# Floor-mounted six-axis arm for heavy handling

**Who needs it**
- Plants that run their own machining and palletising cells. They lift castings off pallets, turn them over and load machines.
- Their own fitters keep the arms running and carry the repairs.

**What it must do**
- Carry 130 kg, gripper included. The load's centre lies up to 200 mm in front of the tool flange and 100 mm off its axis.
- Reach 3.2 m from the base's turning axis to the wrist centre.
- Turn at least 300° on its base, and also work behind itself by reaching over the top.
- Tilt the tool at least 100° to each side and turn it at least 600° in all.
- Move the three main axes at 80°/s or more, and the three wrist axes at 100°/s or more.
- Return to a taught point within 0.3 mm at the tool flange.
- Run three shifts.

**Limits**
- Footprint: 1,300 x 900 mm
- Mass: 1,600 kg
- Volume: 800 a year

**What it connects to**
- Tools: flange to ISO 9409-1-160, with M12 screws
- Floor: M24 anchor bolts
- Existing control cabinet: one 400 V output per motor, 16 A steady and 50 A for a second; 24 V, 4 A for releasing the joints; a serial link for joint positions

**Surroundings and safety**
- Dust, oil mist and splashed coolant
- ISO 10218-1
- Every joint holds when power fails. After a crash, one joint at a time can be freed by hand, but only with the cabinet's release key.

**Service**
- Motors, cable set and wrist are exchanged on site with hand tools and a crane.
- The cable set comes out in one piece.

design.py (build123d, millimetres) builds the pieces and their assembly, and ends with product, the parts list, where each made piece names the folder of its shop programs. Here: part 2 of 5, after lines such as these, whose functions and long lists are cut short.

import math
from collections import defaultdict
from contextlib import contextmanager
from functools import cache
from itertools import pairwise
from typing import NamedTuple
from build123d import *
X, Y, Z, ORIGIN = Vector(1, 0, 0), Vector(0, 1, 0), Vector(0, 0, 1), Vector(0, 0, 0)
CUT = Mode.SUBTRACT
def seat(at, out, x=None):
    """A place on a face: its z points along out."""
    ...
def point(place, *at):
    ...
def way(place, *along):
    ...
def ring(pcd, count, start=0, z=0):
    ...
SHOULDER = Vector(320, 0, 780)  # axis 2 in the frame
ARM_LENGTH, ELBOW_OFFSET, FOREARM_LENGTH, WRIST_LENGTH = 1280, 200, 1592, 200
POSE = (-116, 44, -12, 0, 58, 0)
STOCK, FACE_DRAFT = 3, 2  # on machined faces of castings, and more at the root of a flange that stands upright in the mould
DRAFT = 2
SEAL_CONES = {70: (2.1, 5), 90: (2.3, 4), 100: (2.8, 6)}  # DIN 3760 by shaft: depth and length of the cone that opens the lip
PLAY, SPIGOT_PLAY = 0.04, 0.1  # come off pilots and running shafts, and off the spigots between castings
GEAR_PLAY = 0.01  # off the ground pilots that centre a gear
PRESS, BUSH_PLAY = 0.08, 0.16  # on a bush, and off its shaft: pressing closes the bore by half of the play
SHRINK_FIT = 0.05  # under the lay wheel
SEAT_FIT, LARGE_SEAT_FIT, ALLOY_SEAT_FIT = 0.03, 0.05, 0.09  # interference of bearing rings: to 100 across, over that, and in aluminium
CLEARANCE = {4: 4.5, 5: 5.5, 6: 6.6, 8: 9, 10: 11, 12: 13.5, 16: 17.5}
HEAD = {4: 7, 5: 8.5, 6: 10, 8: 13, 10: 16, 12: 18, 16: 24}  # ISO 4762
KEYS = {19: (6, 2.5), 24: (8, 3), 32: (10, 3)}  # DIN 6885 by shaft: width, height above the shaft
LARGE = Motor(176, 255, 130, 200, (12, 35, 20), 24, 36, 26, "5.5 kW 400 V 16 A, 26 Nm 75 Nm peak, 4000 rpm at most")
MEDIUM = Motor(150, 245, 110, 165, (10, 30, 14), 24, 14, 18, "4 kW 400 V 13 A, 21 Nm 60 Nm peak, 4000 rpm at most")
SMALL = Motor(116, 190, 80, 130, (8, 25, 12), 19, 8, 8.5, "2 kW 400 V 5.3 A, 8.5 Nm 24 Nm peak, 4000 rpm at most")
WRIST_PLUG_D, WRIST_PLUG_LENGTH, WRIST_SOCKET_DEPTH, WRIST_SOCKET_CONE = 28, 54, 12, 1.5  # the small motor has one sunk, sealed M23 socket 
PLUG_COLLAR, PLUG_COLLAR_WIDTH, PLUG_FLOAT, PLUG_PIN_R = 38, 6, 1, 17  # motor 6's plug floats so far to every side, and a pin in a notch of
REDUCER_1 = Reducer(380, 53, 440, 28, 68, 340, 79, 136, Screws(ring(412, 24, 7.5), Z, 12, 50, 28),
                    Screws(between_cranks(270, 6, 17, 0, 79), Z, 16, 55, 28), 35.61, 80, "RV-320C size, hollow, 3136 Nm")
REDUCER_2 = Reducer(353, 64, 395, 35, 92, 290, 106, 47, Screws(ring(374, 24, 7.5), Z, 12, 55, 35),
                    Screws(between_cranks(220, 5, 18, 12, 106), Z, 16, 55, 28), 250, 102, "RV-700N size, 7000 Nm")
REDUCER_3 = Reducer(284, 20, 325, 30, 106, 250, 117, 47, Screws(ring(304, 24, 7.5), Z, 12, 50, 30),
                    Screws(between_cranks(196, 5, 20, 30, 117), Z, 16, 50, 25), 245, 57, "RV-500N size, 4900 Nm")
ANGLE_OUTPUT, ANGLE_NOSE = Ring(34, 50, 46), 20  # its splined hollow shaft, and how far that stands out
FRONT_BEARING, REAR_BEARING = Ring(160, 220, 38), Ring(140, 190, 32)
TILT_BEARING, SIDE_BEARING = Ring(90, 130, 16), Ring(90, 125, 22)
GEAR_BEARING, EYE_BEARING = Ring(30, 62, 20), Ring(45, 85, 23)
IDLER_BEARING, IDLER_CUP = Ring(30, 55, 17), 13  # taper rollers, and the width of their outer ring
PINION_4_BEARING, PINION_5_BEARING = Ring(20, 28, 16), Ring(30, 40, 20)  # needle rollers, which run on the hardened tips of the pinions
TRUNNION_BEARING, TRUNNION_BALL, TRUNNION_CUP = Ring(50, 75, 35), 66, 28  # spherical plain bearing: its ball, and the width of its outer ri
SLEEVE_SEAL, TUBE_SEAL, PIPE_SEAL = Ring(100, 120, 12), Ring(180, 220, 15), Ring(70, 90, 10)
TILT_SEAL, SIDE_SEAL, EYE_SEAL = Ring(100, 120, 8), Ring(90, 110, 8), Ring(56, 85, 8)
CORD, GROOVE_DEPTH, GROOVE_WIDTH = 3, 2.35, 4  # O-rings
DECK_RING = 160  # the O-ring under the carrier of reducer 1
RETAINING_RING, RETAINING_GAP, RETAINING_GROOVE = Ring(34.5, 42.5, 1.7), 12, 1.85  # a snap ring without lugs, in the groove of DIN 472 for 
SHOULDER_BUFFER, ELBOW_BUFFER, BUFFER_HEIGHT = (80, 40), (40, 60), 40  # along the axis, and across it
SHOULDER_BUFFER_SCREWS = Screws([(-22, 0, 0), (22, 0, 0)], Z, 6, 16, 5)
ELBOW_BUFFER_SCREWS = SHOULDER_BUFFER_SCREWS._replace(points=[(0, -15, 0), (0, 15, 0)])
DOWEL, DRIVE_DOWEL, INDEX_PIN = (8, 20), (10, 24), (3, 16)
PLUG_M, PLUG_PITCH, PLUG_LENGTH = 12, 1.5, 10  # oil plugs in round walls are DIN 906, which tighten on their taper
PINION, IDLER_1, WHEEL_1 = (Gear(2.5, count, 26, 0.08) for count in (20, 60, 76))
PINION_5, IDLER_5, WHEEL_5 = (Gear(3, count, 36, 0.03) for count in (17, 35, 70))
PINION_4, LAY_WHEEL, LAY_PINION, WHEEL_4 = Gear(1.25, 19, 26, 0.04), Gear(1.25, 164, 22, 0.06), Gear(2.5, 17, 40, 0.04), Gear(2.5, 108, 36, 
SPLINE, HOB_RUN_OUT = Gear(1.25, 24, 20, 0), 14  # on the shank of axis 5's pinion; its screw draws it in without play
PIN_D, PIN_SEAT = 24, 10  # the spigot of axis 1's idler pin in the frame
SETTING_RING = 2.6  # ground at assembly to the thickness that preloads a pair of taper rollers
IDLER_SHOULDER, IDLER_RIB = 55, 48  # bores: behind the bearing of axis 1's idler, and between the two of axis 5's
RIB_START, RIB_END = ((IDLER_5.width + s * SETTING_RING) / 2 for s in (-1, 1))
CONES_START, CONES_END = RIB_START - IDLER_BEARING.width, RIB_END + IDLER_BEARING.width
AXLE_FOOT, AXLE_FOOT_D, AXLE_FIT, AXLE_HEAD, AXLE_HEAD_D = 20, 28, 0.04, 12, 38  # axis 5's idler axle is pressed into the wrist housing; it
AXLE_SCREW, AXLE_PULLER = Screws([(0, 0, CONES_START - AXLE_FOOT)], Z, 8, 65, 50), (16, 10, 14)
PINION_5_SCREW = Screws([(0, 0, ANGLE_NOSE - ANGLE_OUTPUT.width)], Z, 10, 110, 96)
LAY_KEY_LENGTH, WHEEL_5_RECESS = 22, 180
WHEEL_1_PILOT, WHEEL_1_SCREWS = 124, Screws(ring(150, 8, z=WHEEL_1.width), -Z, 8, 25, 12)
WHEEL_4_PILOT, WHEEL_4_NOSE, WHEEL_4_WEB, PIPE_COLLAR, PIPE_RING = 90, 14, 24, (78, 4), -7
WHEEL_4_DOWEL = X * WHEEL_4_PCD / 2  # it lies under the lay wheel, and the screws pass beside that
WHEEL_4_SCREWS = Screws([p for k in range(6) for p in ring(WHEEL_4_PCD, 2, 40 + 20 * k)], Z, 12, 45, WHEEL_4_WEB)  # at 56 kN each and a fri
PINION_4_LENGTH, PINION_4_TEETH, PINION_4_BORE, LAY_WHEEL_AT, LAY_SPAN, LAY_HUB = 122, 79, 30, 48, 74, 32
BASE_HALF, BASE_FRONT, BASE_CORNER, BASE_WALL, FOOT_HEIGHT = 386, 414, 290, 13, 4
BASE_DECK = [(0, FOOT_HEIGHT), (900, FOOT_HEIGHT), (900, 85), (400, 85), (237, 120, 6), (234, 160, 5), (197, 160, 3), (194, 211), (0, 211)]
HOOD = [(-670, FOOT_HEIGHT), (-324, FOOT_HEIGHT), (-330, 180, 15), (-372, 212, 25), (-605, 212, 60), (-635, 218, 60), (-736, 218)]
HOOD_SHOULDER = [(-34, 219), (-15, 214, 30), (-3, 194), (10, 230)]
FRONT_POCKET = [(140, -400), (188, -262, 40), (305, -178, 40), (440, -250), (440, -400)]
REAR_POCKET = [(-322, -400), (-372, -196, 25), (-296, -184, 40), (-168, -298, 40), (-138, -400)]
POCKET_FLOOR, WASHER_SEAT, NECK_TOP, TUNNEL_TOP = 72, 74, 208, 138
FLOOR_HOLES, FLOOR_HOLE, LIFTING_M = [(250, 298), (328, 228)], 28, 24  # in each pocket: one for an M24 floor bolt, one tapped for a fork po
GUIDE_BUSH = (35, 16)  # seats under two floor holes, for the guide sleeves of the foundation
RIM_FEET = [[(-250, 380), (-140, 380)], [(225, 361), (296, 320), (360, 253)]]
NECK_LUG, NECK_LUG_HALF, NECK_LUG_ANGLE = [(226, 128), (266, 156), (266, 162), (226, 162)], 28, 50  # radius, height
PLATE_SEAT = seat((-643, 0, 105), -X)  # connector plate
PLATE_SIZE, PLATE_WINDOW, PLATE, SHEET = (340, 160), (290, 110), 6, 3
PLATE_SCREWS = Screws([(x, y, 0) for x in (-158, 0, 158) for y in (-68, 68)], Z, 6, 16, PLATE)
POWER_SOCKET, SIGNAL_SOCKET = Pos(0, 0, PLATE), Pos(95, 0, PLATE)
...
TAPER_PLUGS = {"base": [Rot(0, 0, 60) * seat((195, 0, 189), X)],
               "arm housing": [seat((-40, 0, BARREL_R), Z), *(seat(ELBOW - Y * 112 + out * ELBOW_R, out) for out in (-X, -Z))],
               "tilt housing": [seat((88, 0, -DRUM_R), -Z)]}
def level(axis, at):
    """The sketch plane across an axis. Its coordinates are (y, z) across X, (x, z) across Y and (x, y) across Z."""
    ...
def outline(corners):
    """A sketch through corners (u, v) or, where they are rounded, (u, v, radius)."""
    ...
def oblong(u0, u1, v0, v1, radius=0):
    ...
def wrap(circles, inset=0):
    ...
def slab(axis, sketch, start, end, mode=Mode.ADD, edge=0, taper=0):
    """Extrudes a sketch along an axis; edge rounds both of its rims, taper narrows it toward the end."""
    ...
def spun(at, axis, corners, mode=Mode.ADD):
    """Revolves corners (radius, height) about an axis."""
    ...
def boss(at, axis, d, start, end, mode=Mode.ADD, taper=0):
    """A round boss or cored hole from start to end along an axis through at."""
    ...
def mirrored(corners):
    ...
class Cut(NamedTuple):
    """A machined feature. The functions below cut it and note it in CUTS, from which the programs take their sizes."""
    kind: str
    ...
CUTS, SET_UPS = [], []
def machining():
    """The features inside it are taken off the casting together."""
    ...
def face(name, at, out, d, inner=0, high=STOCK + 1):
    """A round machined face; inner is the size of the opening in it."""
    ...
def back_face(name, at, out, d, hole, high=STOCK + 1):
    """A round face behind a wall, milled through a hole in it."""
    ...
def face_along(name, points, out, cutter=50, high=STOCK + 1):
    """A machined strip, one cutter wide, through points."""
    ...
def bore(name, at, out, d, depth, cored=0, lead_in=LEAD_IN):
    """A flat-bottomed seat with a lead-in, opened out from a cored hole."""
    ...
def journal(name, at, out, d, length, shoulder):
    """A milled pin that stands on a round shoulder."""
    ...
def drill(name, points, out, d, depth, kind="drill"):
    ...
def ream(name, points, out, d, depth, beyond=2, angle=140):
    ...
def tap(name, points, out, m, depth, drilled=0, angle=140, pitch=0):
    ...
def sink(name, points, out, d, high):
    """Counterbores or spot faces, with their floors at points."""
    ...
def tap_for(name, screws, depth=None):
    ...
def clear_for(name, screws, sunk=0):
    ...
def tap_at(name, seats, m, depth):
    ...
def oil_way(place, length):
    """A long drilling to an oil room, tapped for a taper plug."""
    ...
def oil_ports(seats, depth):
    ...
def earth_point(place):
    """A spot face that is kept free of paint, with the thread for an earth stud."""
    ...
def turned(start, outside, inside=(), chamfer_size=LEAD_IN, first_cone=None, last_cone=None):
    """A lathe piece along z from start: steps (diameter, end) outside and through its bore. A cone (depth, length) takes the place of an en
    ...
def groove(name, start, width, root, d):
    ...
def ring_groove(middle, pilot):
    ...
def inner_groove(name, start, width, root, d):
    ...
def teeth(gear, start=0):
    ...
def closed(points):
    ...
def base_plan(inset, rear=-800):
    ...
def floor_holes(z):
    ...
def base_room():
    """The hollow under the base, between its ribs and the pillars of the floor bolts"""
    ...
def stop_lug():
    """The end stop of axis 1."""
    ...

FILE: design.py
@cache
def base_casting():
    with BuildPart() as part:
        slab(Y, HOOD, -400, 400)
        spun(ORIGIN, Z, [(0, 0), (376, 0), (388, 230), (0, 230)], CUT)  # room for the frame's skirt
        spun(ORIGIN, Z, BASE_DECK)
        loft([Pos(0, 0, FOOT_HEIGHT) * base_plan(0), Pos(0, 0, 230) * base_plan(5)], ruled=True, mode=Mode.INTERSECT)
        slab(Y, [HOOD[0], HOOD[-1], (-900, HOOD[-1][1]), (-900, HOOD[0][1])], -400, 400, CUT)
        for side in (1, -1):
            slab(X, [(side * (BASE_HALF + y), *rest) for y, *rest in HOOD_SHOULDER], -760, -320, CUT)
        slab(Z, oblong(-400, -200, -74, 74, 10), 80, 150, taper=3)
        add(stop_lug())
        extrude(Rot(0, 0, NECK_LUG_ANGLE) * (Plane.XZ * outline(NECK_LUG)), NECK_LUG_HALF, both=True)
        slab(Z, oblong(225, 348, -48, 48, 10), 80, 121, taper=4)
        slab(Z, oblong(335, 410, -24, 24, 8), 80, 101, taper=4)
        for pocket in (FRONT_POCKET, REAR_POCKET, mirrored(FRONT_POCKET), mirrored(REAR_POCKET)):
            slab(Z, pocket, 225, POCKET_FLOOR, CUT, taper=1.5)
        add(base_room(), mode=CUT)
        boss(ORIGIN, Z, 90, 160, 220, CUT)
        strap = BASE_STRAP.position
        slab(Z, oblong(strap.X - 11, strap.X + 36, -11, 11, 4), 140, strap.Z, taper=DRAFT)
        for a, b in floor_holes(0):
            slab(Z, wrap([(*a[:2], 28), (*b[:2], 28)]), FOOT_HEIGHT + 1, -STOCK, taper=DRAFT)
            slab(Z, wrap([(*a[:2], 24), (*b[:2], 24)]), POCKET_FLOOR - 1, WASHER_SEAT + STOCK, taper=DRAFT)
        for path in RIM_FEET + [mirrored(path) for path in RIM_FEET]:
            side = sorted((0, math.copysign(400, path[0][1])))
            slab(Z, (base_plan(1) - base_plan(BASE_WALL - 1)) & oblong(path[0][0], path[-1][0], *side), FOOT_HEIGHT + 1, -STOCK)
        plate, (width, height), (wide, high) = PLATE_SEAT.position, PLATE_SIZE, PLATE_WINDOW
        slab(X, oblong(18 - BASE_HALF, BASE_HALF - 18, -20, 206, 16), -760, plate.X + 3, CUT)  # the hood shelters the connectors
        slab(X, oblong(-width / 2, width / 2, plate.Z - height / 2, plate.Z + height / 2, 10), plate.X - STOCK, plate.X + 19)
        slab(X, oblong(-wide / 2, wide / 2, plate.Z - high / 2, plate.Z + high / 2, 12), plate.X - 10, plate.X + 25, CUT)
    return part.part


def carrier_seat(reducer, place, rim, cored):
    """The pilot recess, rim deep, and the screw ring by which a link sits on a reducer's carrier."""
    bore("carrier pilot", point(place, 0, 0, reducer.face - rim), -way(place, Z), reducer.carrier, rim, cored)
    clear_for("carrier screws", reducer.carrier_screws.at(place))


def head_seats(reducer, place):
    """A milled strip under each of the three groups of carrier screws."""
    heads = [point(place, p - Vector(p.X, p.Y).normalized() * 7) for p in reducer.carrier_screws.heads]
    middle = sum(heads, ORIGIN) / len(heads)
    for k in range(0, len(heads), len(heads) // 3):
        face_along("screw seats", [middle + (heads[k] - middle) * 0.4, *heads[k:k + len(heads) // 3]], way(place, Z), 40)


def case_seat(reducer, place, depth, cored):
    out = way(place, Z)
    face("reducer face", place.position, out, reducer.flange + 5, min(cored, reducer.pilot - 50))
    bore("reducer pilot", place.position, out, reducer.pilot, depth, cored)
    tap_for("reducer screws", reducer.screws.at(place))


def motor_seat(motor, place, cored, faced=True):
    out = -way(place, Z)
    if faced:
        face("motor face", place.position, out, motor.corners + 2, cored - 10)
    bore("motor spigot", place.position, out, motor.spigot, 9, cored)
    tap_for("motor screws", motor.screws.at(place))


def make_base():
    with BuildPart() as part:
        add(base_casting())
        with machining():
            for pair in floor_holes(0):
                face_along("foot", pair, -Z, 63)
            for path in RIM_FEET + [mirrored(path) for path in RIM_FEET]:
                face_along("rim foot", path, -Z, 63)
            for at, _ in floor_holes(0)[::3]:
                bore("guide sleeve seat", at, -Z, *GUIDE_BUSH)
            face("deck underside", SLEEVE_SEAT.position, -Z, 304, 80)
            face("neck", (0, 0, NECK_TOP), Z, 394, 80)
            rim = NECK_TOP - SKIRT_Z + REDUCER_1.face
            carrier_seat(REDUCER_1, REDUCER_1_SEAT, rim, 90)
            bore("O-ring seat", point(REDUCER_1_SEAT, 0, 0, REDUCER_1.face), Z, DECK_RING + 2 * CORD, GROOVE_DEPTH, 90, 0)
            drain, length = TAPER_PLUGS["base"][0], 126
            oil_way(drain, length + 10)
            drill("oil way", [point(drain, 0, 0, -length) + Z * 12], Z, 8, 12)
            bore("sleeve bore", SLEEVE_SEAT.position, -Z, SLEEVE_SEAL.bore, 30, 90)
            for pair in floor_holes(WASHER_SEAT):
                face_along("washer seats", pair, Z)
                drill("floor bolts", pair[:1], Z, FLOOR_HOLE, WASHER_SEAT + 1)
                tap("lifting threads", pair[1:], Z, LIFTING_M, 48, WASHER_SEAT + 1)
            rim_points = [PLATE_SCREWS.at(PLATE_SEAT).points[k] for k in (0, 1, 5, 4)]
            face_along("connector plate face", closed(rim_points), -X)
            tap_for("connector plate screws", PLATE_SCREWS.at(PLATE_SEAT))
            tap_for("sleeve screws", SLEEVE_SCREWS.at(SLEEVE_SEAT))
            tap_for("strap screws", STRAP_SCREWS.at(BASE_STRAP))
            tap_for("pointer screws", POINTER_SCREWS.at(POINTERS[1]))
            earth_point(BASE_EARTH)
    return part.part


def flat_holes(screws):
    with Locations(*[tuple(Vector(p))[:2] for p in screws.points]):
        Circle(CLEARANCE[screws.m] / 2, mode=CUT)


def connector_plate_blank():
    with BuildSketch() as sketch:
        RectangleRounded(*PLATE_SIZE, 10)
        flat_holes(PLATE_SCREWS)
        RectangleRounded(*POWER_CUTOUT, 3, mode=CUT)
        with Locations((SIGNAL_SOCKET.position.X, 0)):
            Circle(SIGNAL_CUTOUT / 2, mode=CUT)
    return sketch.sketch


def make_connector_plate():
    with BuildPart() as part:
        extrude(connector_plate_blank(), PLATE)
        tap_for("socket screws", SOCKET_SCREWS)
        tap_at("earth stud", [PLATE_SEAT.inverse() * EARTH_SEAT], EARTH_M, PLATE + 3)
    return part.part


def make_cable_sleeve():
    """Keeps the oil of axis 1 from the harness"""
    d = SLEEVE_SEAL.bore
    with BuildPart() as part:
        turned(-SLEEVE_FLANGE, [(140, 0), (d - PLAY, SLEEVE_LENGTH)], [(d - 10, SLEEVE_LENGTH)], 1.2, last_cone=SEAL_CONES[d])
        ring_groove(SLEEVE_RING, d)
        clear_for("flange screws", SLEEVE_SCREWS)
    return part.part


# ================================================================ frame
def frame_side(inset=0):
    return wrap([(-215, 420, 25), (340, 412, 20), (SHOULDER.X, SHOULDER.Z, HOUSING_R), (25, 782, -46), (-215, 711, 25)], inset)


def frame_room():
    """The sealed hollow of the near wall, which holds the boards and the branches of the harness"""
    near, far = WALL_Y[1] - FRAME_WALL, WALL_Y[0] + FRAME_WALL
    with BuildPart() as room:
        slab(Y, frame_side(FRAME_WALL), far, near)
        slab(Y, Face(outline([c[:2] for c in GUSSET]).wire().offset_2d(-FRAME_WALL - 4)), far, 228)
        slab(Z, oblong(-300, 600, 0, 300), 300, DECK_Z - 6, CUT)
        spun(SHOULDER, Y, [(0, 0), (206, 0), (206, 78), (192, 90), (192, 190), (0, 190)], CUT)
        boss(ORIGIN, Z, 136, 400, 482, CUT)
        for at in SCALE_SCREWS.at(SCALES[1]).points:  # their holes stay blind
            boss(at, Y, 16, 0, FRAME_WALL + 5, CUT, 5)
    return room.part


def turret_room():
    """The oil room of axis 1, with the pocket for the idler and the pinion"""
    motor, idler, pilot = MOTOR_1_SEAT.position, IDLER_1_SEAT.position, REDUCER_1.pilot / 2 - STOCK
    with BuildPart() as room:
        spun(ORIGIN, Z, [(0, 270), (pilot, 270), (pilot, 300), (194, 300), (194, 394), (186, 406), (74, 416), (72, 399), (52, 399), (52, 470), (0, 470)])
        slab(Z, wrap([(0, 140, 62), (0, motor.Y, 36)]), 352, 403)
        boss(idler, Z, IDLER_1.tip + 11, -44, 7)
        spun(IDLER_PIN_SEAT.position, Z, [(0, -STOCK), (17, -STOCK), (18, 0.5), (46, 24), (0, 24)], CUT)
        boss(motor, Z, 66, -40, 10)
    return room.part


def bowl_room():
    """The trough under the balancer, which runs on under the floor below the lower arm"""
    with BuildPart() as room:
        loft([level(Z, z) * outline(corners) for z, corners in BOWL_ROOM.items()], ruled=True)
        slab(Z, TROUGH_MOUTH, TROUGH_SILL, 500)
        slab(Z, oblong(TROUGH_MOUTH[0][0], CRADLE_RIB_X[1], FAR_WALL_Y[0], WALL_Y[1]), min(BOWL), TROUGH_SILL, CUT)
        boss(ORIGIN, Z, 430, 380, DECK_Z, CUT)
    return room.part


def ledge(damper, turn, height, length):
    """The block that a damper of the lower arm meets once the arm has turned so far."""
    place = Pos(SHOULDER) * Rot(0, turn, 0) * damper * Pos(0, 0, height)
    corners = [point(place, 0, r, h) for r, h in ((-80, 0), (18, 0), (8, length / 2), (-12, length), (-80, length))]
    return [(p.X, p.Z) for p in corners]


@cache
def frame_casting():
    motor, idler = MOTOR_1_SEAT.position, IDLER_1_SEAT.position
    with BuildPart() as part:
        # skirt, deck and motor table
        spun(ORIGIN, Z, [(0, SKIRT_Z - STOCK), (222, SKIRT_Z - STOCK), (224, 325), (210, 335), (210, 382, 10), (270, 382, 10), (272, SKIRT_HEM),
                         (284, SKIRT_HEM), (284, 335), (SKIRT_R, 360), (SKIRT_R, 400, 6), (0, 400)])
        with PolarLocations(SKIRT_R - 13, SKIRT_RIBS, 7.5), Locations((0, 0, SKIRT_HEM + 51)):
            Box(23, 40, 98)
        boss(STOP_PIN_SEAT.position, Z, 2 * STOP_BOSS_R, -STOCK, 120)
        slab(Z, oblong(SCALES[0].position.X, -278, -30, 30, 3), SKIRT_HEM + 1, SKIRT_HEM + 18)
        loft([level(Z, z) * outline(corners) for z, corners in BOWL.items()], ruled=True)
        add(bowl_room(), mode=CUT)
        slab(Z, TABLE, 388, DECK_Z - 1, edge=5)
        slab(Z, wrap([(0, idler.Y, 96), (0, motor.Y, 48)]), 340, 395)
        slab(Z, oblong(-89, 89, motor.Y - 89, motor.Y + 89, 34), 400, motor.Z + STOCK)
        slab(Z, wrap([(0, idler.Y, 11), (0, idler.Y + 20, 11)]), 400, motor.Z + STOCK)
        # near wall with the round housing of axis 2
        slab(Y, frame_side(), *WALL_Y, edge=6)
        spun(SHOULDER, Y, [(0, 140), (222, 140), (221, 160, 4), (198, 160), (180, 172), (0, 172)])
        boss(SHOULDER, Y, LARGE.corners - 2, 170, MOTOR_2_SEAT.position.Y + STOCK)
        slab(Y, [(300, 396), (338, 396), (496, 650), (478, 655), (334, 426), (300, 426)], 140, 158, edge=3)
        slab(Y, GUSSET, 140, 240, edge=5)
        slab(Y, [(411, 486), (484, 606), (400, 640), (250, 486)], -44, 50, edge=5)
        for damper, stop in zip(DAMPERS_2, STOPS_2.values()):
            slab(Y, ledge(damper, *stop, 90), SECTOR_FACE, 48)
        boss(SHOULDER, Y, REDUCER_2.flange + 11, SECTOR_FACE - 1, WALL_Y[0], CUT)
        boss(SHOULDER, Y, REDUCER_2.flange + 3, WALL_Y[0] - STOCK, 50)
        # arms for the balancer
        slab(Y, REAR_ARM, *REAR_ARM_Y, edge=4)
        slab(Y, FAR_WALL, *FAR_WALL_Y, edge=4)
        slab(Y, [(-200, 414), (12, 414), (12, 474, 10), (-236, 702, 30), (-268, 700, 10), (-268, 530, 20)], -411, -360, CUT)
        slab(X, CRADLE_RIB, *CRADLE_RIB_X)
        slab(X, FRONT_RIB, *FRONT_RIB_X)
        # cored rooms and windows
        slab(Y, [(-222, 450, 8), (-176, 450, 8), (-176, 720, 8), (-268, 720, 8), (-268, 520, 20)], REAR_ARM_Y[0] - 5, WALL_Y[0] - 10, CUT)
        slab(Y, [(295, 498, 5), (404, 498, 8), (452, 578, 6), (430, 588, 6), (355, 558, 20)], -30, 60, CUT)
        add(frame_room(), mode=CUT)
        for size, place in grommet_seats():
            boss(place.position, way(place, Z), size.outside + 2 * GROMMET_LIP + 2, -FRAME_WALL - STOCK, STOCK)
            if size is TRUNK_GROMMET:
                boss(place.position, way(place, Z), size.outside - 2 * STOCK, -FRAME_WALL - STOCK, STOCK, CUT)
        add(turret_room(), mode=CUT)
        pilot = REDUCER_2.pilot / 2 - STOCK
        spun(SHOULDER, Y, [(0, 30), (pilot, 30), (pilot, 56), (178, 58), (178, 156, 12), (118, 156), (114, 141), (35, 141), (35, 190), (0, 190)], CUT)
        slab(Z, oblong(58, 84, -41, 11, 6), DECK_Z - 5, DECK_BRACKET.position.Z)
        with BuildSketch(Plane(BOARD_COVER_SEAT).offset(STOCK)):
            RectangleRounded(*BOARD_COVER)
        extrude(amount=-22)
        with BuildSketch(Plane(BOARD_COVER_SEAT).offset(STOCK)):
            RectangleRounded(*BOARD_WINDOW)
        extrude(amount=-25, mode=CUT)
        for at in board_feet():
            boss(at, Y, 13, -10, STOCK)
    return part.part


def grommet_seats():
    return [(size, place) for size, seats in ((GROMMET, GROMMETS), (TRUNK_GROMMET, TRUNK_GROMMETS)) for place in seats.values()]


def board_feet():
    """Where the measurement board's spacers and the battery stand on the inner wall."""
    return [point(MEASURING_SEAT, x, y, -SHORT_SPACER) for x, y in BOARD_HOLES + PLUG_END_HOLES] + BATTERY_SCREWS.at(BATTERY_SEAT).points


BLOCK_SEATS = [seat(TRUNNION + Y * s * (TRUNNION_FACE + (TRUNNION_BEARING.width - TRUNNION_CUP) / 2), Y * s) for s in (-1, 1)]


def make_frame():
    with BuildPart() as part:
        add(frame_casting())
        with machining():
            case_seat(REDUCER_1, REDUCER_1_SEAT, 19, REDUCER_1.pilot - 2 * STOCK)
            face("seal boss", Z * SEAL_BOSS_Z, -Z, 150, 70)
            bore("sleeve seal", Z * SEAL_BOSS_Z, -Z, SLEEVE_SEAL.outside, SLEEVE_SEAL.width, 104)
            sink("idler boss", [IDLER_PIN_SEAT.position], -Z, 38, STOCK + 1)
            ream("idler pin", [IDLER_PIN_SEAT.position], -Z, PIN_D, PIN_SEAT + 0.5, 0.1, 118)
            clear_for("idler screw", IDLER_SCREW.at(IDLER_PIN_SEAT))
            face("stop pin boss", STOP_PIN_SEAT.position, -Z, 2 * STOP_BOSS_R + 2)
            bore("stop pin", STOP_PIN_SEAT.position, -Z, STOP_PIN[0], STOP_PIN[1] + 1)
            tap_at("stop pin screw", [STOP_SCREW_SEAT], 8, 20)
            face("motor face", MOTOR_1_SEAT.position, Z, LARGE.side, 56)
            pad = [(0, 70), (-70, 70), (-70, -70), (-20, -70), (0, -92), (20, -70), (70, -70), (70, 70)]
            face_along("motor face", closed([MOTOR_1_SEAT.position + corner for corner in pad]), Z, 40)
            motor_seat(LARGE, MOTOR_1_SEAT, 66, faced=False)
            case_seat(REDUCER_2, REDUCER_2_SEAT, 19, REDUCER_2.pilot - 2 * STOCK)
            motor_seat(LARGE, MOTOR_2_SEAT, 70)
            for place in BLOCK_SEATS:
                a, b = BLOCK_SCREWS.at(place).points
                face_along("trunnion block face", closed([(a + b) / 2 + (0, y, z) for y, z in ((-18, 95), (-18, -95), (18, -95), (18, 95))]), -X, 40)
                tap_for("trunnion block screws", BLOCK_SCREWS.at(place))
            face_along("board cover face", closed([point(BOARD_COVER_SEAT, corner) for corner in BOARD_COVER_RIM[::2]]), Y, 40)
            tap_for("board cover screws", BOARD_COVER_SCREWS.at(BOARD_COVER_SEAT))
            sink("board feet", board_feet(), Y, 16, STOCK + 1)
            tap("board feet", board_feet(), Y, 4, 10)
            for size, place in grommet_seats():
                out, land = way(place, Z), size.outside + 2 * GROMMET_LIP + 4
                sink("grommet seat", [place.position], out, land, STOCK + 1)
                bore("grommet hole", place.position, out, size.outside, FRAME_WALL + STOCK + 1, (size.outside - 2 * STOCK) * (size is TRUNK_GROMMET))
                back_face("grommet seat", point(place, 0, 0, -FRAME_WALL), out, land, size.outside)
            for place in (DECK_BRACKET, FAR_BRACKET):
                tap_for("bracket screws", BRACKET_SCREWS.at(place))
            for place in SCALES[:2]:
                tap_for("scale screws", SCALE_SCREWS.at(place))
            tap("lifting threads", FRAME_EYES, Z, 20, 30)
            tap_for("guard screws", GUARD_SCREWS.at(GUARD_SEAT))
            oil_ports(OIL_PLUGS["frame"], 28)
            drill("drains", DRAINS, -Z, DRAIN_D, min(BOWL_ROOM) - min(BOWL) + 2)
    return part.part


def make_stop_pin():
    """Wears a polyurethane sleeve; both are changed after a crash."""
    shank, deep, head, high = STOP_PIN
    with BuildPart() as part:
        turned(-deep, [(shank - PLAY, 0), (head, high)])
    return part.part


def cable_guard_blank():
    with BuildSketch() as sketch:
        add(outline(GUARD))
        flat_holes(GUARD_SCREWS)
    return sketch.sketch


def make_cable_guard():
    """Keeps the cable loop of axis 2 from the lower arm."""
    with BuildPart() as part:
        extrude(cable_guard_blank(), GUARD_SCREWS.grip)
    return part.part


def board_cover_blank():
    with BuildSketch() as sketch:
        RectangleRounded(*BOARD_COVER)
        flat_holes(BOARD_COVER_SCREWS)
        flat_holes(BUTTON_GUARD_SCREWS.at(Pos(BUTTON_MIDDLE)))
        with Locations(*button_holes()):
            Circle(6, mode=CUT)
    return sketch.sketch


def button_holes():
    return [tuple(point(BOARD_COVER_SEAT.inverse() * BRAKE_SEAT, x, y, 0))[:2] for x, y in BUTTONS]


def make_board_cover():
    with BuildPart() as part:
        extrude(board_cover_blank(), SHEET)
    return part.part

def make_board_gasket():
    with BuildPart() as part:
        with BuildSketch():
            RectangleRounded(*BOARD_COVER)
            RectangleRounded(*BOARD_WINDOW, mode=CUT)
            flat_holes(BOARD_COVER_SCREWS)
        extrude(amount=GASKET)
    return part.part


BUTTON_MIDDLE = sum(map(Vector, button_holes()), ORIGIN) / len(BUTTONS)


def button_guard_blank():
    with BuildSketch() as sketch:
        RectangleRounded(*BUTTON_GUARD, 12)
        with Locations(*[Vector(at) - BUTTON_MIDDLE for at in button_holes()]):
            Circle(11, mode=CUT)
    return sketch.sketch


def make_button_guard():
    """Stands higher than the caps, so that only a fingertip lifts a brake"""
    with BuildPart() as part:
        extrude(button_guard_blank(), PLATE)
        tap_for("guard screws", BUTTON_GUARD_SCREWS, PLATE + 2)
    return part.part


def board(size, holes, headers):
    with BuildPart() as part:
        with BuildSketch():
            Rectangle(*size, align=Align.MIN)
            with Locations(*holes):
                Circle(4.3 / 2, mode=CUT)
            with Locations(*{(size[0] - 4.58, y + side * (1.5 * pins - 3.64) * (pins > 3)) for y, pins in headers for side in (-1, 1)}):
                Circle(1.5, mode=CUT)  # the headers' pegs
        extrude(amount=BOARD_THICK)
    return part.part


def make_measurement_board():
    return board(MEASURING_BOARD, BOARD_HOLES + PLUG_END_HOLES, MEASURING_HEADERS)


def make_brake_board():
    return board(BRAKE_BOARD, BOARD_HOLES, BRAKE_HEADERS)


# ================================================================ gears
def keyway(shaft, start, end):
    width, high = KEYS[shaft]
    CUTS.append(Cut("keyway", "keyway", [Vector(0, 0, start)], Z, width, end - start, shaft / 2 + high + 0.3))
    slab(Z, oblong(0, shaft / 2 + high + 0.3, -width / 2, width / 2), start, end, CUT)


def make_drive_pinion():
    with BuildPart() as part:
        turned(0, [(PINION.tip, PINION.width)], [(LARGE.shaft, PINION.width)])
        teeth(PINION)
        keyway(LARGE.shaft, 0, PINION.width)
    return part.part


def make_end_washer():
    with BuildPart() as part:
        turned(0, [(36, 4)], [(CLEARANCE[8], 4)], 0.5)
    return part.part


def make_axis_1_idler():
    """Hangs on its bearing by the shoulder."""
    width = IDLER_1.width
    with BuildPart() as part:
        turned(0, [(IDLER_1.tip, width)], [(IDLER_SHOULDER, width - GEAR_BEARING.width), (GEAR_BEARING.outside - SEAT_FIT, width)])
        teeth(IDLER_1)
    return part.part


def make_axis_5_idler():
    """Runs without play on two taper roller bearings, back to back against its rib."""
    width, cup = IDLER_5.width, IDLER_BEARING.outside - SEAT_FIT
    with BuildPart() as part:
        turned(0, [(IDLER_5.tip, width)], [(cup, RIB_START), (IDLER_RIB, RIB_END), (cup, width)], 0.5)
        teeth(IDLER_5)
    return part.part


def make_idler_axle():
    """Both cones are pressed on. Its screw draws it into the housing, until its head clamps them and the setting ring; a puller draws it out."""
    end, head = CONES_END + AXLE_HEAD, AXLE_SCREW.heads[0].Z
    with BuildPart() as part:
        turned(CONES_START - AXLE_FOOT + 1, [(AXLE_FOOT_D + AXLE_FIT, CONES_START + 1), (IDLER_BEARING.bore + SEAT_FIT / 2, CONES_END), (AXLE_HEAD_D - GEAR_PLAY, end)],
               [(CLEARANCE[AXLE_SCREW.m], head), (HEAD[AXLE_SCREW.m] + 1, end)])
        tap("puller thread", [Z * end], Z, *AXLE_PULLER)
    return part.part


SPLINE_START = ANGLE_NOSE - ANGLE_OUTPUT.width + 1


def key_seat(place, length):
    """For a key DIN 6885 A 10 x 8."""
    face_along("key seat", [point(place, s * (length - 10) / 2, 0, -5) for s in (-1, 1)], X, 10, 5.5)


def make_axis_5_pinion():
    """Its shank is splined and piloted in the hollow shaft of the angle gearbox, and its tip runs in the gear cover; drawn on the gearbox's seat."""
    back, head, run_out = ANGLE_SHOULDER + PINION_5.width, PINION_5_SCREW.heads[0].Z, SPLINE_START + SPLINE.width
    end = back + PINION_5_BEARING.width + 3
    with BuildPart() as part:
        turned(SPLINE_START, [(SPLINE.tip, run_out + HOB_RUN_OUT), (ANGLE_OUTPUT.bore - GEAR_PLAY, ANGLE_NOSE), (42, ANGLE_SHOULDER), (PINION_5.tip, back),
                              (PINION_5_BEARING.bore - PLAY, end)], [(CLEARANCE[PINION_5_SCREW.m], head), (HEAD[PINION_5_SCREW.m] + 2, end)])
        groove("hob run-out", run_out, HOB_RUN_OUT, 26.5, SPLINE.tip)
        teeth(PINION_5, ANGLE_SHOULDER)
        teeth(SPLINE, SPLINE_START)
    return part.part


def setting_ring_blank(size):
    with BuildSketch() as sketch:
        Circle(size.bore / 2 + round((size.outside - size.bore) / 7))
        Circle(size.bore / 2 + 0.2, mode=CUT)
    return sketch.sketch


def setting_ring(size):
    with BuildPart() as part:
        extrude(setting_ring_blank(size), SETTING_RING)
    return part.part


def make_axis_4_setting_ring():
    return setting_ring(REAR_BEARING)


def make_axis_5_setting_ring():
    return setting_ring(IDLER_BEARING)


def make_idler_pin():
    with BuildPart() as part:
        turned(-PIN_SEAT, [(PIN_D - PLAY, 0.5), (GEAR_BEARING.bore - PLAY / 2, GEAR_BEARING.width), (38, 25)])  # g6: the head clamps the standing ring
        tap_for("clamp screw", IDLER_SCREW)
    return part.part


def make_axis_1_wheel():
    web = WHEEL_1.width - WHEEL_1_SCREWS.grip
    with BuildPart() as part:
        turned(0, [(WHEEL_1.tip, WHEEL_1.width)], [(168, web), (WHEEL_1_PILOT, WHEEL_1.width)])
        clear_for("hub screws", WHEEL_1_SCREWS)
        teeth(WHEEL_1)
    return part.part


def make_axis_4_pinion():
    """Its tip runs in the gearcase cover, which takes five sixths of the tooth force off the motor."""
    with BuildPart() as part:
        turned(0, [(42, 40), (PINION_4.tip, PINION_4_TEETH + PINION_4.width), (PINION_4_BEARING.bore - PLAY, PINION_4_LENGTH)],
               [(MEDIUM.shaft, PINION_4_BORE), (CLEARANCE[8] + 1, PINION_4_LENGTH)], last_cone=(1, 2))
        groove("hob run-out", PINION_4_TEETH - HOB_RUN_OUT, HOB_RUN_OUT, 20.5, PINION_4.tip)
        teeth(PINION_4, PINION_4_TEETH)
        keyway(MEDIUM.shaft, 0, 26)
    return part.part


LAY_KEY = seat((LAY_HUB / 2, 0, (LAY_WHEEL_AT + LAY_SPAN) / 2), X, Z)


def make_lay_shaft():
    end = GEAR_BEARING.bore + SEAT_FIT
    with BuildPart() as part:
        turned(-GEAR_BEARING.width, [(end, 0), (36, 2), (LAY_PINION.tip, 2 + LAY_PINION.width), (36, LAY_WHEEL_AT), (LAY_HUB + SHRINK_FIT, LAY_SPAN),
                                     (end, LAY_SPAN + GEAR_BEARING.width)], chamfer_size=0.5)
        teeth(LAY_PINION, 2)
        key_seat(LAY_KEY, LAY_KEY_LENGTH)
    return part.part


def make_lay_wheel():
    hub = LAY_SPAN - LAY_WHEEL_AT
    with BuildPart() as part:
        turned(0, [(LAY_WHEEL.tip, LAY_WHEEL.width), (46, hub)], [(LAY_HUB, hub)])
        sink("lightening holes", ring(124, 6, 30, -0.5), Z, 44, LAY_WHEEL.width + 1)
        teeth(LAY_WHEEL)
        keyway(LAY_HUB, 0, hub)
    return part.part


def make_axis_4_wheel():
    end = 4 + WHEEL_4.width
    with BuildPart() as part:
        turned(-WHEEL_4_NOSE, [(WHEEL_4_PILOT - GEAR_PLAY, 0), (REAR_BEARING.bore - SPIGOT_PLAY, SETTING_RING), (158, 4), (WHEEL_4.tip, end)],
               [(PIPE_SEAL.bore, WHEEL_4_WEB), (236, end)])
        ring_groove(-WHEEL_4_NOSE / 2, WHEEL_4_PILOT)
        clear_for("hub screws", WHEEL_4_SCREWS)
        ream("dowel", [WHEEL_4_DOWEL], -Z, DRIVE_DOWEL[0], DRIVE_DOWEL[1] / 2 + 0.5)
        teeth(WHEEL_4, 4)
    return part.part


def make_cable_pipe():
    """Carries the wrist cables through the oil of the axis 4 gearcase; pressed into the wheel up to its collar."""
    d = PIPE_SEAL.bore
    with BuildPart() as part:
        turned(-36, [(d + PRESS, 0), PIPE_COLLAR, (d - PLAY, 76)], [(60, 76)], last_cone=SEAL_CONES[d])
        ring_groove(PIPE_RING, d)
    return part.part


def journal_steps(size):
    """The pilot in the tilt housing's ear, and the seat of a bearing."""
    start = TILT_BEARING_Y - JOURNAL_Y
    return [(size.bore - GEAR_PLAY, start), (size.bore + SEAT_FIT, start + size.width)]


def make_axis_5_wheel():
    """Its hub is the tilt housing's journal in the gear cheek."""
    start = -WHEEL_5_SEAT.position.Y - JOURNAL_Y
    with BuildPart() as part:
        turned(0, [*journal_steps(TILT_BEARING), (100, start), (WHEEL_5.tip, start + WHEEL_5.width)], [(40, WHEEL_5_SCREWS.grip), (WHEEL_5_RECESS, start + WHEEL_5.width)],
               first_cone=(1, 3))
        clear_for("hub screws", WHEEL_5_SCREWS)
        ream("dowel", [WHEEL_5_DOWEL], -Z, DRIVE_DOWEL[0], DRIVE_DOWEL[1] / 2)
        teeth(WHEEL_5, start)
    return part.part


def make_hollow_journal():
    """Its head holds the grease in the bearing of the side cheek."""
    end = JOURNAL_SCREWS.grip
    with BuildPart() as part:
        turned(0, [*journal_steps(SIDE_BEARING), (100, SIDE_FACE - JOURNAL_Y - 1), (SIDE_BEARING.outside - 1, end)], [(JOURNAL_BORE, end)], first_cone=SEAL_CONES[SIDE_SEAL.bore])
        clear_for("hub screws", JOURNAL_SCREWS)
        tap_for("carrier screws", CARRIER_SCREWS.at(JOURNAL_SEATS[1].inverse() * CARRIER_SEAT * Pos(0, 0, -SHORT_SPACER)), 12)
    return part.part


def make_seal_sleeve():
    """The seal of the gear cheek runs on it. It is faced to the measured gap, so that the wheel's screws clamp it and the bearing's inner ring."""
    d, outside, width = SEAL_SLEEVE
    with BuildPart() as part:
        turned(0, [(outside - PLAY, width)], [(d + PLAY, width)], 0.5, first_cone=(1.5, 4))
        inner_groove("O-ring groove", SEAL_SLEEVE_RING - GROOVE_WIDTH / 2, GROOVE_WIDTH, d + 2 * GROOVE_DEPTH, d)
    return part.part


def make_clamp_ring():
    d, outside, width = CLAMP_RING
    with BuildPart() as part:
        turned(0, [(outside, width)], [(d, width)], 0.5)
        clear_for("ring screws", CLAMP_SCREWS, width)
    return part.part


WRIST_PLUG_TIP = SMALL.side / 2 - WRIST_SOCKET_DEPTH + 0.5 - CARRIER_SEAT.position.Y
PLUG_SHOULDER = WRIST_PLUG_TIP + WRIST_PLUG_LENGTH
PLUG_RING, PLUG_PIN = PLUG_SHOULDER - PLUG_COLLAR_WIDTH - RETAINING_GROOVE, Vector(PLUG_PIN_R, 0, PLUG_SHOULDER)
PLUG_PIN_DEPTH = INDEX_PIN[1] - PLUG_COLLAR_WIDTH + 1


def make_cable_carrier():
    """Holds the floating plug of motor 6 in its socket, shuts the hollow journal, and is the handle that pulls the plug.
    The lead lies slack in its bore, is potted in its slot and winds on its drum, so that axis 5 bends the lead and never twists it."""
    flange, floor, room = CARRIER_SCREWS.heads[0].Z, CARRIER_MOUTH.Z - 5, PLUG_COLLAR + 2 * PLUG_FLOAT
    with BuildPart() as part:
        turned(PLUG_SHOULDER - 12, [(JOURNAL_BORE - SPIGOT_PLAY, SHORT_SPACER), (118, flange), (2 * CARRIER_R + 12, CARRIER_TOP)], [(room, PLUG_SHOULDER), (CARRIER_BORE, CARRIER_TOP)])
        inner_groove("retaining ring", PLUG_RING, RETAINING_GROOVE, RETAINING_RING.outside, room)
        ream("clocking pin", [PLUG_PIN], -Z, INDEX_PIN[0], PLUG_PIN_DEPTH, 0.1, 118)
        ring_groove(CARRIER_RING, JOURNAL_BORE)
        groove("drum", flange, CARRIER_TOP - flange - 3, 2 * CARRIER_R, 118)
        face_along("lead slot", [(x, y, floor) for x, y in CARRIER_SLOT], Z, 10, CARRIER_TOP - floor)
        clear_for("carrier screws", CARRIER_SCREWS)
    return part.part


# ================================================================ lower arm
def arm_side(inset):
    """The lower arm seen along its axes."""
    hub, head = HUB_R - inset, HEAD_R - inset
    with BuildSketch() as sketch:
        with BuildLine():
            foot = CenterArc((0, 0), hub, 135, 225)
            top = CenterArc((HEAD_SHIFT, ARM_LENGTH), head, 0, 180)
            Spline(foot @ 1, *[(x - inset, z) for x, z in ARM_FRONT], top @ 0, tangents=(foot % 1, top % 0))
            Spline(top @ 1, *[(x + inset, z) for x, z in ARM_REAR], foot @ 0, tangents=(top % 1, foot % 0))
        make_face()
    return sketch.sketch


def arm_front(inset):
    """The lower arm seen from the front: it steps outward, so that the gearcase of axis 4 swings past it."""
    near, far = [(y - inset, z) for y, z in ARM_NEAR], [(y + inset, z) for y, z in ARM_FAR]
    with BuildSketch() as sketch:
        with BuildLine():
            Spline(*near, tangents=((0, 1), (0, 1)))
            Polyline(near[-1], (near[-1][0], 1500), (far[0][0], 1500), far[0])
            Spline(*far, tangents=((0, -1), (0, -1)))
            Polyline(far[-1], (far[-1][0], -200), (near[0][0], -200), near[0])
        make_face()
    return sketch.sketch


def elbow_recess(wall=0):
    spun(ARM_TOP, Y, [(0, RECESS_FLOOR - wall), (RECESS_R[0] + wall / 2, RECESS_FLOOR - wall, 15), (RECESS_R[1] + 10 + 1.4 * wall, -150), (0, -150)], CUT)


def arm_room():
    """The lower arm's core, from the open hub to the window at the elbow"""
    with BuildPart() as room:
        slab(Y, arm_side(ARM_WALL + 2), -340, -90)
        slab(X, arm_front(ARM_WALL), -250, 250, Mode.INTERSECT)
        slab(Y, [(-250, 70), (250, 70), (250, ARM_LENGTH - 110), (0, ARM_LENGTH - 110), (0, ARM_LENGTH + 90), (-250, ARM_LENGTH + 90)], -350, -80, Mode.INTERSECT)
        boss(ARM_TOP, Y, 2 * CUP_R + 26, -350, -80, CUT)
        elbow_recess(ARM_WALL)
        spun(ORIGIN, Y, [(0, HUB_FLOOR), (HUB_ROOM, HUB_FLOOR, 8), (HUB_ROOM, -345), (0, -345)])
        for window in (ARM_WINDOW, ARM_EXIT):
            slab(Y, wrap(window), -345, -280)
    return room.part


@cache
def lower_arm_casting():
    with BuildPart() as part:
        loft([level(Y, y) * arm_side(abs(y - ARM_PARTING) / 40) for y in (-90, ARM_PARTING, -335)], ruled=True)
        slab(X, arm_front(0), -250, 250, Mode.INTERSECT)
        flanks = [f for f in part.faces() if abs(f.normal_at().Y) < 0.2]
        fillet([e for e in part.edges() if sum(any(e.is_same(k) for k in f.edges()) for f in flanks) == 1], 12)
        elbow_recess()
        boss(ORIGIN, Y, 2 * HUB_R - 9, -125, HUB_FACE + STOCK, taper=1)
        # stop sector with an ear for each damper
        rear, front = (Vector(p.X, p.Z).normalized() * SECTOR_R for p in (point(d, 0, 0, -6) for d in DAMPERS_2))
        with BuildSketch(level(Y, -112)):
            with BuildLine():
                arc = ThreePointArc(rear, (0, SECTOR_R), front)
                Polyline(arc @ 1, (0, 0), arc @ 0)
            make_face()
        extrude(amount=-112 - SECTOR_FACE, taper=DRAFT)
        wide, half = SHOULDER_BUFFER[0], SHOULDER_BUFFER[1] / 2
        for damper in DAMPERS_2:
            corners = [point(damper, 0, r, h) for r, h in ((-half, 0), (half, 0), (half, -24), (half - 10, -EAR_LENGTH), (-half, -EAR_LENGTH))]
            slab(Y, [(p.X, p.Z, 3) for p in corners], -112, SECTOR_FACE + wide)
        for damper in DAMPERS_3:
            corners = [point(damper, 0, r, h) for r, h in ELBOW_EAR]
            slab(Y, [(p.X, p.Z, 3) for p in corners], RECESS_FLOOR - 3, ELBOW_EAR_TOP)
        for at in ARM_BOSSES:
            boss(at, Y, 40, -22, 0, taper=8)
        slab(Y, wrap([(x, z, 12) for x, _, z in ARM_BOSSES[1::2]]), -156, -144, taper=10)
        strap = ARM_STRAP.position
        slab(Y, oblong(strap.X - 14, strap.X + 14, strap.Z - 14, strap.Z + 40, 6), -318, strap.Y, taper=5)
        add(arm_room(), mode=CUT)
        # clevis for the balancer's eye
        spun(EYE, Y, [(0, -EYE_SHAFT_END - STOCK), (50, -EYE_SHAFT_END - STOCK), (51, ARM_PARTING - EYE.Y), (47, 108, 6), (0, 108)])
        slab(Y, [(-235, 260), (-98, -5, 40), (-82, -95, 40), (-40, -230), (-300, -230), (-300, 260)], EYE.Y - 33, EYE.Y + 33, CUT)
        boss(EYE, Y, EYE_SEAL.bore - 1, EYE_BOSS - STOCK, 40)
        boss(EYE, Y, EYE_CORE, -150, EYE_DEPTH + 1, CUT)
        boss(ORIGIN, Y, 170, -110, -50, CUT)
        spun(ARM_TOP, Y, [(0, -290), (62, -290), (62, CUP_FLOOR), (CUP_R, CUP_FLOOR, 3), (CUP_R + 1, -205), (0, -205)], CUT)
    return part.part


def make_lower_arm():
    hub = Pos(-SHOULDER) * REDUCER_2_SEAT
    head = Pos(ARM_TOP - ELBOW) * REDUCER_3_SEAT
    with BuildPart() as part:
        add(lower_arm_casting())
        with machining():
            face("hub face", (0, HUB_FACE, 0), Y, 2 * HUB_R, 160)
            carrier_seat(REDUCER_2, hub, HUB_FACE - point(hub, 0, 0, REDUCER_2.face).Y, 170)
            carrier_seat(REDUCER_3, head, CUP_FLOOR - point(head, 0, 0, REDUCER_3.face).Y, 124)
            head_seats(REDUCER_2, hub)
            head_seats(REDUCER_3, head)
            mouth = point(EYE_SEAT, 0, 0, EYE_SHAFT_END)
            bore("way in for the eye shaft", (mouth.X, -330, mouth.Z), -Y, 70, 330 + mouth.Y, EYE_CORE, 0)
            bore("eye shaft", mouth, -Y, EYE_SEAL.bore, EYE_SHAFT_END + EYE_BOSS, EYE_CORE)
            bore("eye shaft's tip", point(EYE_SEAT, 0, 0, -EYE_BOSS), -Y, EYE_BEARING.bore, EYE_DEPTH - EYE_BOSS, EYE_CORE, 0)
            tap_for("eye shaft screw", EYE_SCREW.at(EYE_SEAT))
            tap("equipment holes", ARM_BOSSES, Y, 12, 14)
            for screws, seats in ((SHOULDER_BUFFER_SCREWS, DAMPERS_2), (ELBOW_BUFFER_SCREWS, DAMPERS_3)):
                for place in seats:
                    tap_for("buffer screws", screws.at(place))
            tap_for("pointer screws", POINTER_SCREWS.at(POINTERS[2]))
            tap_for("bracket screws", BRACKET_SCREWS.at(HUB_BRACKET))
            tap_for("strap screws", STRAP_SCREWS.at(ARM_STRAP))
            tap_for("scale screws", SCALE_SCREWS.at(SCALES[2]))
            earth_point(ARM_EARTH)
    return part.part


# ================================================================ balancer
def spring_pilots(floor, side):
    """The corners of the ribs on a spring seat, from the outside inward."""
    tip = floor + side * PILOT_HEIGHT
    return [(r + width / 2, h) for r in PILOT_RADII for width, h in ((PILOT_ROOT, floor), (PILOT_TIP, tip), (-PILOT_TIP, tip), (-PILOT_ROOT, floor))]


@cache
def balancer_housing_casting():
    inside, rear, front = CAN_R - CAN_WALL, CAN_REAR - STOCK, CAN_FRONT + STOCK
    with BuildPart() as part:
        spun(ORIGIN, X, [(0, rear), (CAN_R + 3, rear), (CAN_R + 3, -80), (CAN_R, -70), (CAN_R, 405), (CAN_R - 3, 412), (CAN_R - 3, CAN_FRONT - 4, 26),
                         (80, CAN_FRONT - 1), (77, front), (0, front)])
        spun(LIFTING_BOSS, Z, [(0, -50), (76, -50), (32, 0, 6), (0, 0)])
        for side in (Y, -Y):
            neck, end = TRUNNION_BEARING.bore / 2 + STOCK, TRUNNION_FACE + TRUNNION_LENGTH + STOCK
            spun(ORIGIN, side, [(0, 120), (100, 120), (42, TRUNNION_FACE + STOCK), (neck, TRUNNION_FACE + STOCK + FACE_DRAFT), (neck, end - 0.6), (0, end)])
        neck = GUIDE_D / 2 - STOCK
        spun(ORIGIN, X, [(0, rear - 5), (inside - 7, rear - 5), (inside - 7, -82), (inside - 2, -66), (inside - 6, -45), (inside - 6, 45), (inside, 90), (inside, CAN_FLOOR, 9),
                         *spring_pilots(CAN_FLOOR, -1), (neck, CAN_FLOOR), (neck, front + 5), (0, front + 5)], CUT)
    return part.part


def make_balancer_housing():
    with BuildPart() as part:
        add(balancer_housing_casting())
        with machining():
            face("end face", END_SEAT.position, -X, 350, 296)
            tap_for("end plate screws", END_SCREWS.at(END_SEAT))
            face("guide face", GUIDE_SEAT.position, X, 164, 84)
            bore("guide seat", GUIDE_SEAT.position, X, GUIDE_D, CAN_FRONT - CAN_FLOOR + 1, GUIDE_D - 2 * STOCK)
            tap("lifting eye", [LIFTING_BOSS], Z, 12, 20)
            tap_for("guide screws", GUIDE_SCREWS.at(GUIDE_SEAT))
            for side in (Y, -Y):
                face("trunnion end", side * (TRUNNION_FACE + TRUNNION_LENGTH), side, 64)
                journal("trunnion", side * TRUNNION_FACE, side, TRUNNION_BEARING.bore - PLAY, TRUNNION_LENGTH, 96)
    return part.part


def end_plate_blank():
    with BuildSketch() as sketch:
        Circle(CAN_R + 4)
        Circle(45, mode=CUT)
        flat_holes(END_SCREWS)
    return sketch.sketch


def make_end_plate():
    with BuildPart() as part:
        extrude(end_plate_blank(), END_PLATE)
        tap_for("rear cap screws", REAR_CAP_SCREWS, 11)
        tap("jack holes", JACK_HOLES, Z, PLUG_M, END_PLATE + 4)
    return part.part


def cap_casting(flange, thick, mouth, top, high):
    with BuildPart() as part:
        spun(ORIGIN, Z, [(mouth, -STOCK), (flange, -STOCK), (flange - 1, thick + 2, 2), (mouth + 4, thick + 2, 2), (top, high, 10), (0, high),
                         (0, high - 5), (top - 4, high - 5, 6)])
    return part.part


@cache
def rear_cap_casting():
    return cap_casting(78, REAR_CAP_SCREWS.grip, 54, 42, 30)


def make_rear_cap():
    with BuildPart() as part:
        add(rear_cap_casting())
        face("joint face", ORIGIN, -Z, 170, 90)
        clear_for("cap screws", REAR_CAP_SCREWS.at(Pos(0, 0, -END_PLATE)), 4)
    return part.part


def guide_sleeve_casting():
    neck, seat_r, flange, hole, mouth = (d / 2 for d in (GUIDE_NECK, GUIDE_D, GUIDE_FLANGE, BUSH.outside, GUIDE_RECESS))
    rear, front, root = GUIDE_END - STOCK, GUIDE_SCREWS.grip + STOCK, STOCK + FACE_DRAFT
    with BuildPart() as part:
        spun(ORIGIN, Z, [(hole - STOCK, rear), (neck + STOCK, rear), (neck + STOCK, GUIDE_STEP - root), (seat_r + STOCK, GUIDE_STEP - STOCK), (seat_r + STOCK, -root),
                         (flange + STOCK, -STOCK), (flange + STOCK, front), (mouth - STOCK, front), (mouth - STOCK, GUIDE_FLOOR + STOCK), (hole - STOCK, GUIDE_FLOOR + STOCK)])
    return part.part


def make_guide_sleeve():
    front = GUIDE_SCREWS.grip
    with BuildPart() as part:
        turned(GUIDE_END, [(GUIDE_NECK, GUIDE_STEP), (GUIDE_D - SPIGOT_PLAY, 0), (GUIDE_FLANGE, front)],
               [(BUSH.outside, GUIDE_MOUTH), (WIPER.outside, GUIDE_FLOOR), (GUIDE_RECESS, front)])
        clear_for("flange screws", GUIDE_SCREWS)
        tap("grease nipple", [NIPPLE_SEAT.position], Z, 6, 9, GUIDE_FLOOR - GREASE_PORT.position.Z, 118)
        tap("grease port", [GREASE_PORT.position], X, 6, 10, (GUIDE_D - BUSH.outside) / 2 + 1, 118)
    return part.part


def make_bush():
    with BuildPart() as part:
        turned(-BUSH.width, [(BUSH.outside + PRESS, 0), BUSH_FLANGE], [(BUSH.bore, BUSH_FLANGE[1])])
    return part.part


def make_piston_rod():
    """From the piston's shoulder to the eye's."""
    with BuildPart() as part:
        turned(-PISTON_HUB - 28, [(ROD_M, 2 - PISTON_HUB), (PISTON_BORE - PLAY, 0), (BUSH.bore - BUSH_PLAY, ROD_LENGTH), (ROD_M, ROD_LENGTH + ROD_STUD)], chamfer_size=1.5)
        for start in (-2 - PISTON_HUB, ROD_LENGTH):
            groove("thread relief", start, 4, ROD_M - 3, ROD_M)
    return part.part

@cache
def piston_casting():
    """The rear seat of the three springs"""
    rear = -PISTON_HUB - STOCK
    with BuildPart() as part:
        spun(ORIGIN, Z, [(0, rear), (36, rear), (40, -PISTON_HUB + 1), (80, -PISTON_HUB + 2), (126, -SPRING_SEAT - 15), (148, -SPRING_SEAT - 15, 3), (149, -SPRING_SEAT),
                         *spring_pilots(-SPRING_SEAT, 1), (44, -SPRING_SEAT, 6), (36, STOCK), (0, STOCK)])
    return part.part


def make_piston():
    with BuildPart() as part:
        add(piston_casting())
        face("shoulder face", ORIGIN, Z, 80)
        face("nut face", (0, 0, -PISTON_HUB), -Z, 84)
        bore("rod seat", ORIGIN, Z, PISTON_BORE, PISTON_HUB + 0.5)
    return part.part


def rod_eye_outline():
    return wrap([(0, 0, EYE_R), (-EYE_NECK + 4, 21, 4), (-EYE_NECK + 4, -21, 4)])


def make_rod_eye():
    half = EYE_WIDTH / 2
    with BuildPart() as part:
        slab(Z, rod_eye_outline(), -half, half)
        bore("bearing seat", (0, 0, half), Z, EYE_BEARING.outside - SEAT_FIT, half + EYE_BEARING.width / 2)
        bore("shoulder", (0, 0, -EYE_BEARING.width / 2), Z, 76, 9, lead_in=0)
        bore("seal seat", (0, 0, -half), -Z, EYE_SEAL.outside, EYE_SEAL.width)
        tap("rod thread", [(-EYE_NECK, 0, 0)], -X, ROD_M, ROD_STUD + 4)
        tap_at("grease holes", GREASE_SCREWS, 6, 16)
    return part.part


def make_eye_shaft():
    """Its cone finds spacer and bore, its screw draws it in, and a puller in its M20 thread draws it out. Its shoulder clamps the bearing's inner ring"""
    with BuildPart() as part:
        turned(2 - EYE_DEPTH, [(EYE_BEARING.bore - PLAY, -EYE_BEARING.width / 2), (EYE_BEARING.bore + SEAT_FIT, EYE_BEARING.width / 2), (EYE_SEAL.bore - PLAY, EYE_SHAFT_END)],
               [(CLEARANCE[EYE_SCREW.m], EYE_SHAFT_END)], first_cone=(3, 8))
        tap("puller thread", [Z * EYE_SHAFT_END], Z, *PULLER_THREAD)
    return part.part


def make_eye_spacer():
    with BuildPart() as part:
        turned(-EYE_BOSS, [(EYE_SEAL.bore - PLAY, -EYE_BEARING.width / 2)], [(EYE_BEARING.bore, -EYE_BEARING.width / 2)])
    return part.part


def trunnion_block_outline():
    back = BLOCK_FOOT - BLOCK_SCREWS.grip
    half = [(-46, -46, 45), (back, -46, 6.5), (back, -86, 4), (BLOCK_FOOT, -86)]
    return outline(half + mirrored(half)[::-1])


def make_trunnion_block():
    with BuildPart() as part:
        extrude(trunnion_block_outline(), BLOCK_WIDTH)
        bore("bearing seat", ORIGIN, -Z, TRUNNION_BEARING.outside - SEAT_FIT, TRUNNION_CUP)
        bore("shoulder", Z * TRUNNION_CUP, -Z, TRUNNION_BALL, BLOCK_WIDTH - TRUNNION_CUP + 0.5, lead_in=0)
        clear_for("foot screws", BLOCK_SCREWS)
    return part.part


def balancer_reach(lean):
    """From the trunnions to the eye, with the lower arm at that angle."""
    return SHOULDER + EYE.rotate(Axis.Y, lean) - TRUNNION


PISTON_X = balancer_reach(POSE[1]).length - EYE_NECK - ROD_LENGTH
SPRING_LENGTH = CAN_FLOOR - PISTON_X + SPRING_SEAT


def spring(wire, outside, *_):
    with BuildPart() as part:
        with BuildSketch():
            Circle(outside / 2)
            Circle(outside / 2 - wire, mode=CUT)
        extrude(amount=SPRING_LENGTH)
    return part.part


def make_outer_spring():
    return spring(*SPRINGS["Outer spring"])


def make_inner_spring():
    return spring(*SPRINGS["Inner spring"])


def make_core_spring():
    return spring(*SPRINGS["Core spring"])


# ================================================================ arm housing and forearm
@cache
def arm_housing_casting():
    motor, lay, rear = MOTOR_4_SEAT.position, LAY_SEAT.position, WHEEL_4_SEAT.position.X - STOCK
    front, joint = BARREL_FRONT + STOCK, REDUCER_3_SEAT.position.Y - STOCK
    with BuildPart() as part:
        slab(X, wrap(GEARCASE), CASE_JOINT - STOCK, CASE_FRONT)
        fillet(part.edges().group_by(Axis.X)[-1], 6)
        slab(X, [(-140, 60), (-138, 128, 8), (-100, 166, 8), (-36, 178, 5), (-30, 120)], -268, -222, edge=4)
        slab(X, [(165, 120), (170, 152, 4), (215, 140, 4), (222, 90)], -240, -212, edge=3)
        slab(X, wrap(GEARCASE, CASE_WALL), CASE_JOINT - 10, CASE_FRONT - 12, CUT)
        spun(ORIGIN, X, [(0, rear), (108, rear), (112, -190), (BARREL_R + 6, -190), (BARREL_R + 6, CASE_FRONT), (BARREL_R, -176), (BARREL_R, 192, 5), (121, 194), (120, front), (0, front)])
        boss(lay, X, 84, -STOCK, 30)
        slab(X, oblong(motor.Y - 76, motor.Y + 76, motor.Z - 76, motor.Z + 76, 34), CASE_FRONT - 19, motor.X + STOCK)
        slab(X, oblong(motor.Y - 74, motor.Y + 60, motor.Z - 82, motor.Z - 40, 3), CASE_FRONT - 19, CASE_FRONT - 10)
        for x0, x1 in ((-178, -125), (25, 75)):  # pads for equipment, and for the eye bolts that lift the upper arm
            slab(Z, oblong(x0, x1, -56, 56, 8), 105, 142, edge=3)
        slab(X, oblong(-28, 28, 106, 126, 3), 185, front - 1)
        slab(Y, oblong(95, 172, -52, 52, 8), 105, 138, edge=3)
        for x in (20, 85):
            boss((x, 0, 0), Z.rotate(Axis.X, -38 - x / 3), 24, 120, BARREL_R + 5, taper=10)
        # boss of axis 3, with its neck, ribs and stop lug
        slab(Y, [(-140, -190), (140, -190), (166, -28), (-166, -28)], -126, -92, edge=5)
        spun(ELBOW, Y, [(0, joint), (ELBOW_R - 3, joint), (ELBOW_R, -128), (ELBOW_R, -98, 6), (104, -88), (0, -88)])
        for x, low, wide in ((-124, -195, -25), (108, -265, 20)):
            slab(X, [(-95, low), (-80, low), (wide, -120), (-95, -70)], x, x + 16)
        lug = Pos(ELBOW) * Rot(0, LUG_ANGLE, 0)
        for root, inner, y0, y1 in ((LUG_HALF, ELBOW_R + 4, LUG_FACE, -110), (66, ELBOW_R - 27, -130, -93)):
            corners = [point(lug, x, 0, r) for x, r in ((-root, inner), (root, inner), (LUG_HALF, LUG_TIP), (-LUG_HALF, LUG_TIP))]
            slab(Y, [(p.X, p.Z, 5) for p in corners], y0, y1)
        slab(X, oblong(LUG_FACE - 1, -90, -160, -95), BARREL_FRONT, LUG_TIP, CUT)  # the lug ends behind the nose, on which the casting stands in the mill
        strap = BARREL_STRAP.position
        slab(Z, oblong(strap.X - 11, strap.X + 36, strap.Y - 9, -120, 4), strap.Z - 22, strap.Z)
        strap = CASE_STRAP.position
        slab(X, oblong(strap.Y - 11, strap.Y + 36, strap.Z - 9, strap.Z + 11, 4), CASE_FRONT - 8, strap.X, taper=DRAFT)
        # cored rooms
        boss(ELBOW, Y, MEDIUM.corners + 9, -88, 150, CUT)
        boss(ELBOW, Y, MEDIUM.corners - 2, -90, MOTOR_3_SEAT.position.Y + STOCK)
        add(barrel_room(), mode=CUT)
        pilot = REDUCER_3.pilot / 2 - STOCK
        spun(ELBOW, Y, [(0, -145), (pilot, -145), (pilot, -113), (35, -113), (35, -75), (0, -75)], CUT)
        for plug in TAPER_PLUGS["arm housing"][1:]:  # oil ways behind reducer 3
            far = point(plug, 0, 0, -41)
            slab(Y, wrap([(ELBOW.X, ELBOW.Z, 10), (far.X, far.Z, 10)]), -115, -101, CUT)
        boss(motor, X, 60, -50, 10, CUT)
        boss(lay, X, GEAR_BEARING.outside - 10, -10, GEAR_BEARING.width - STOCK, CUT)
    return part.part
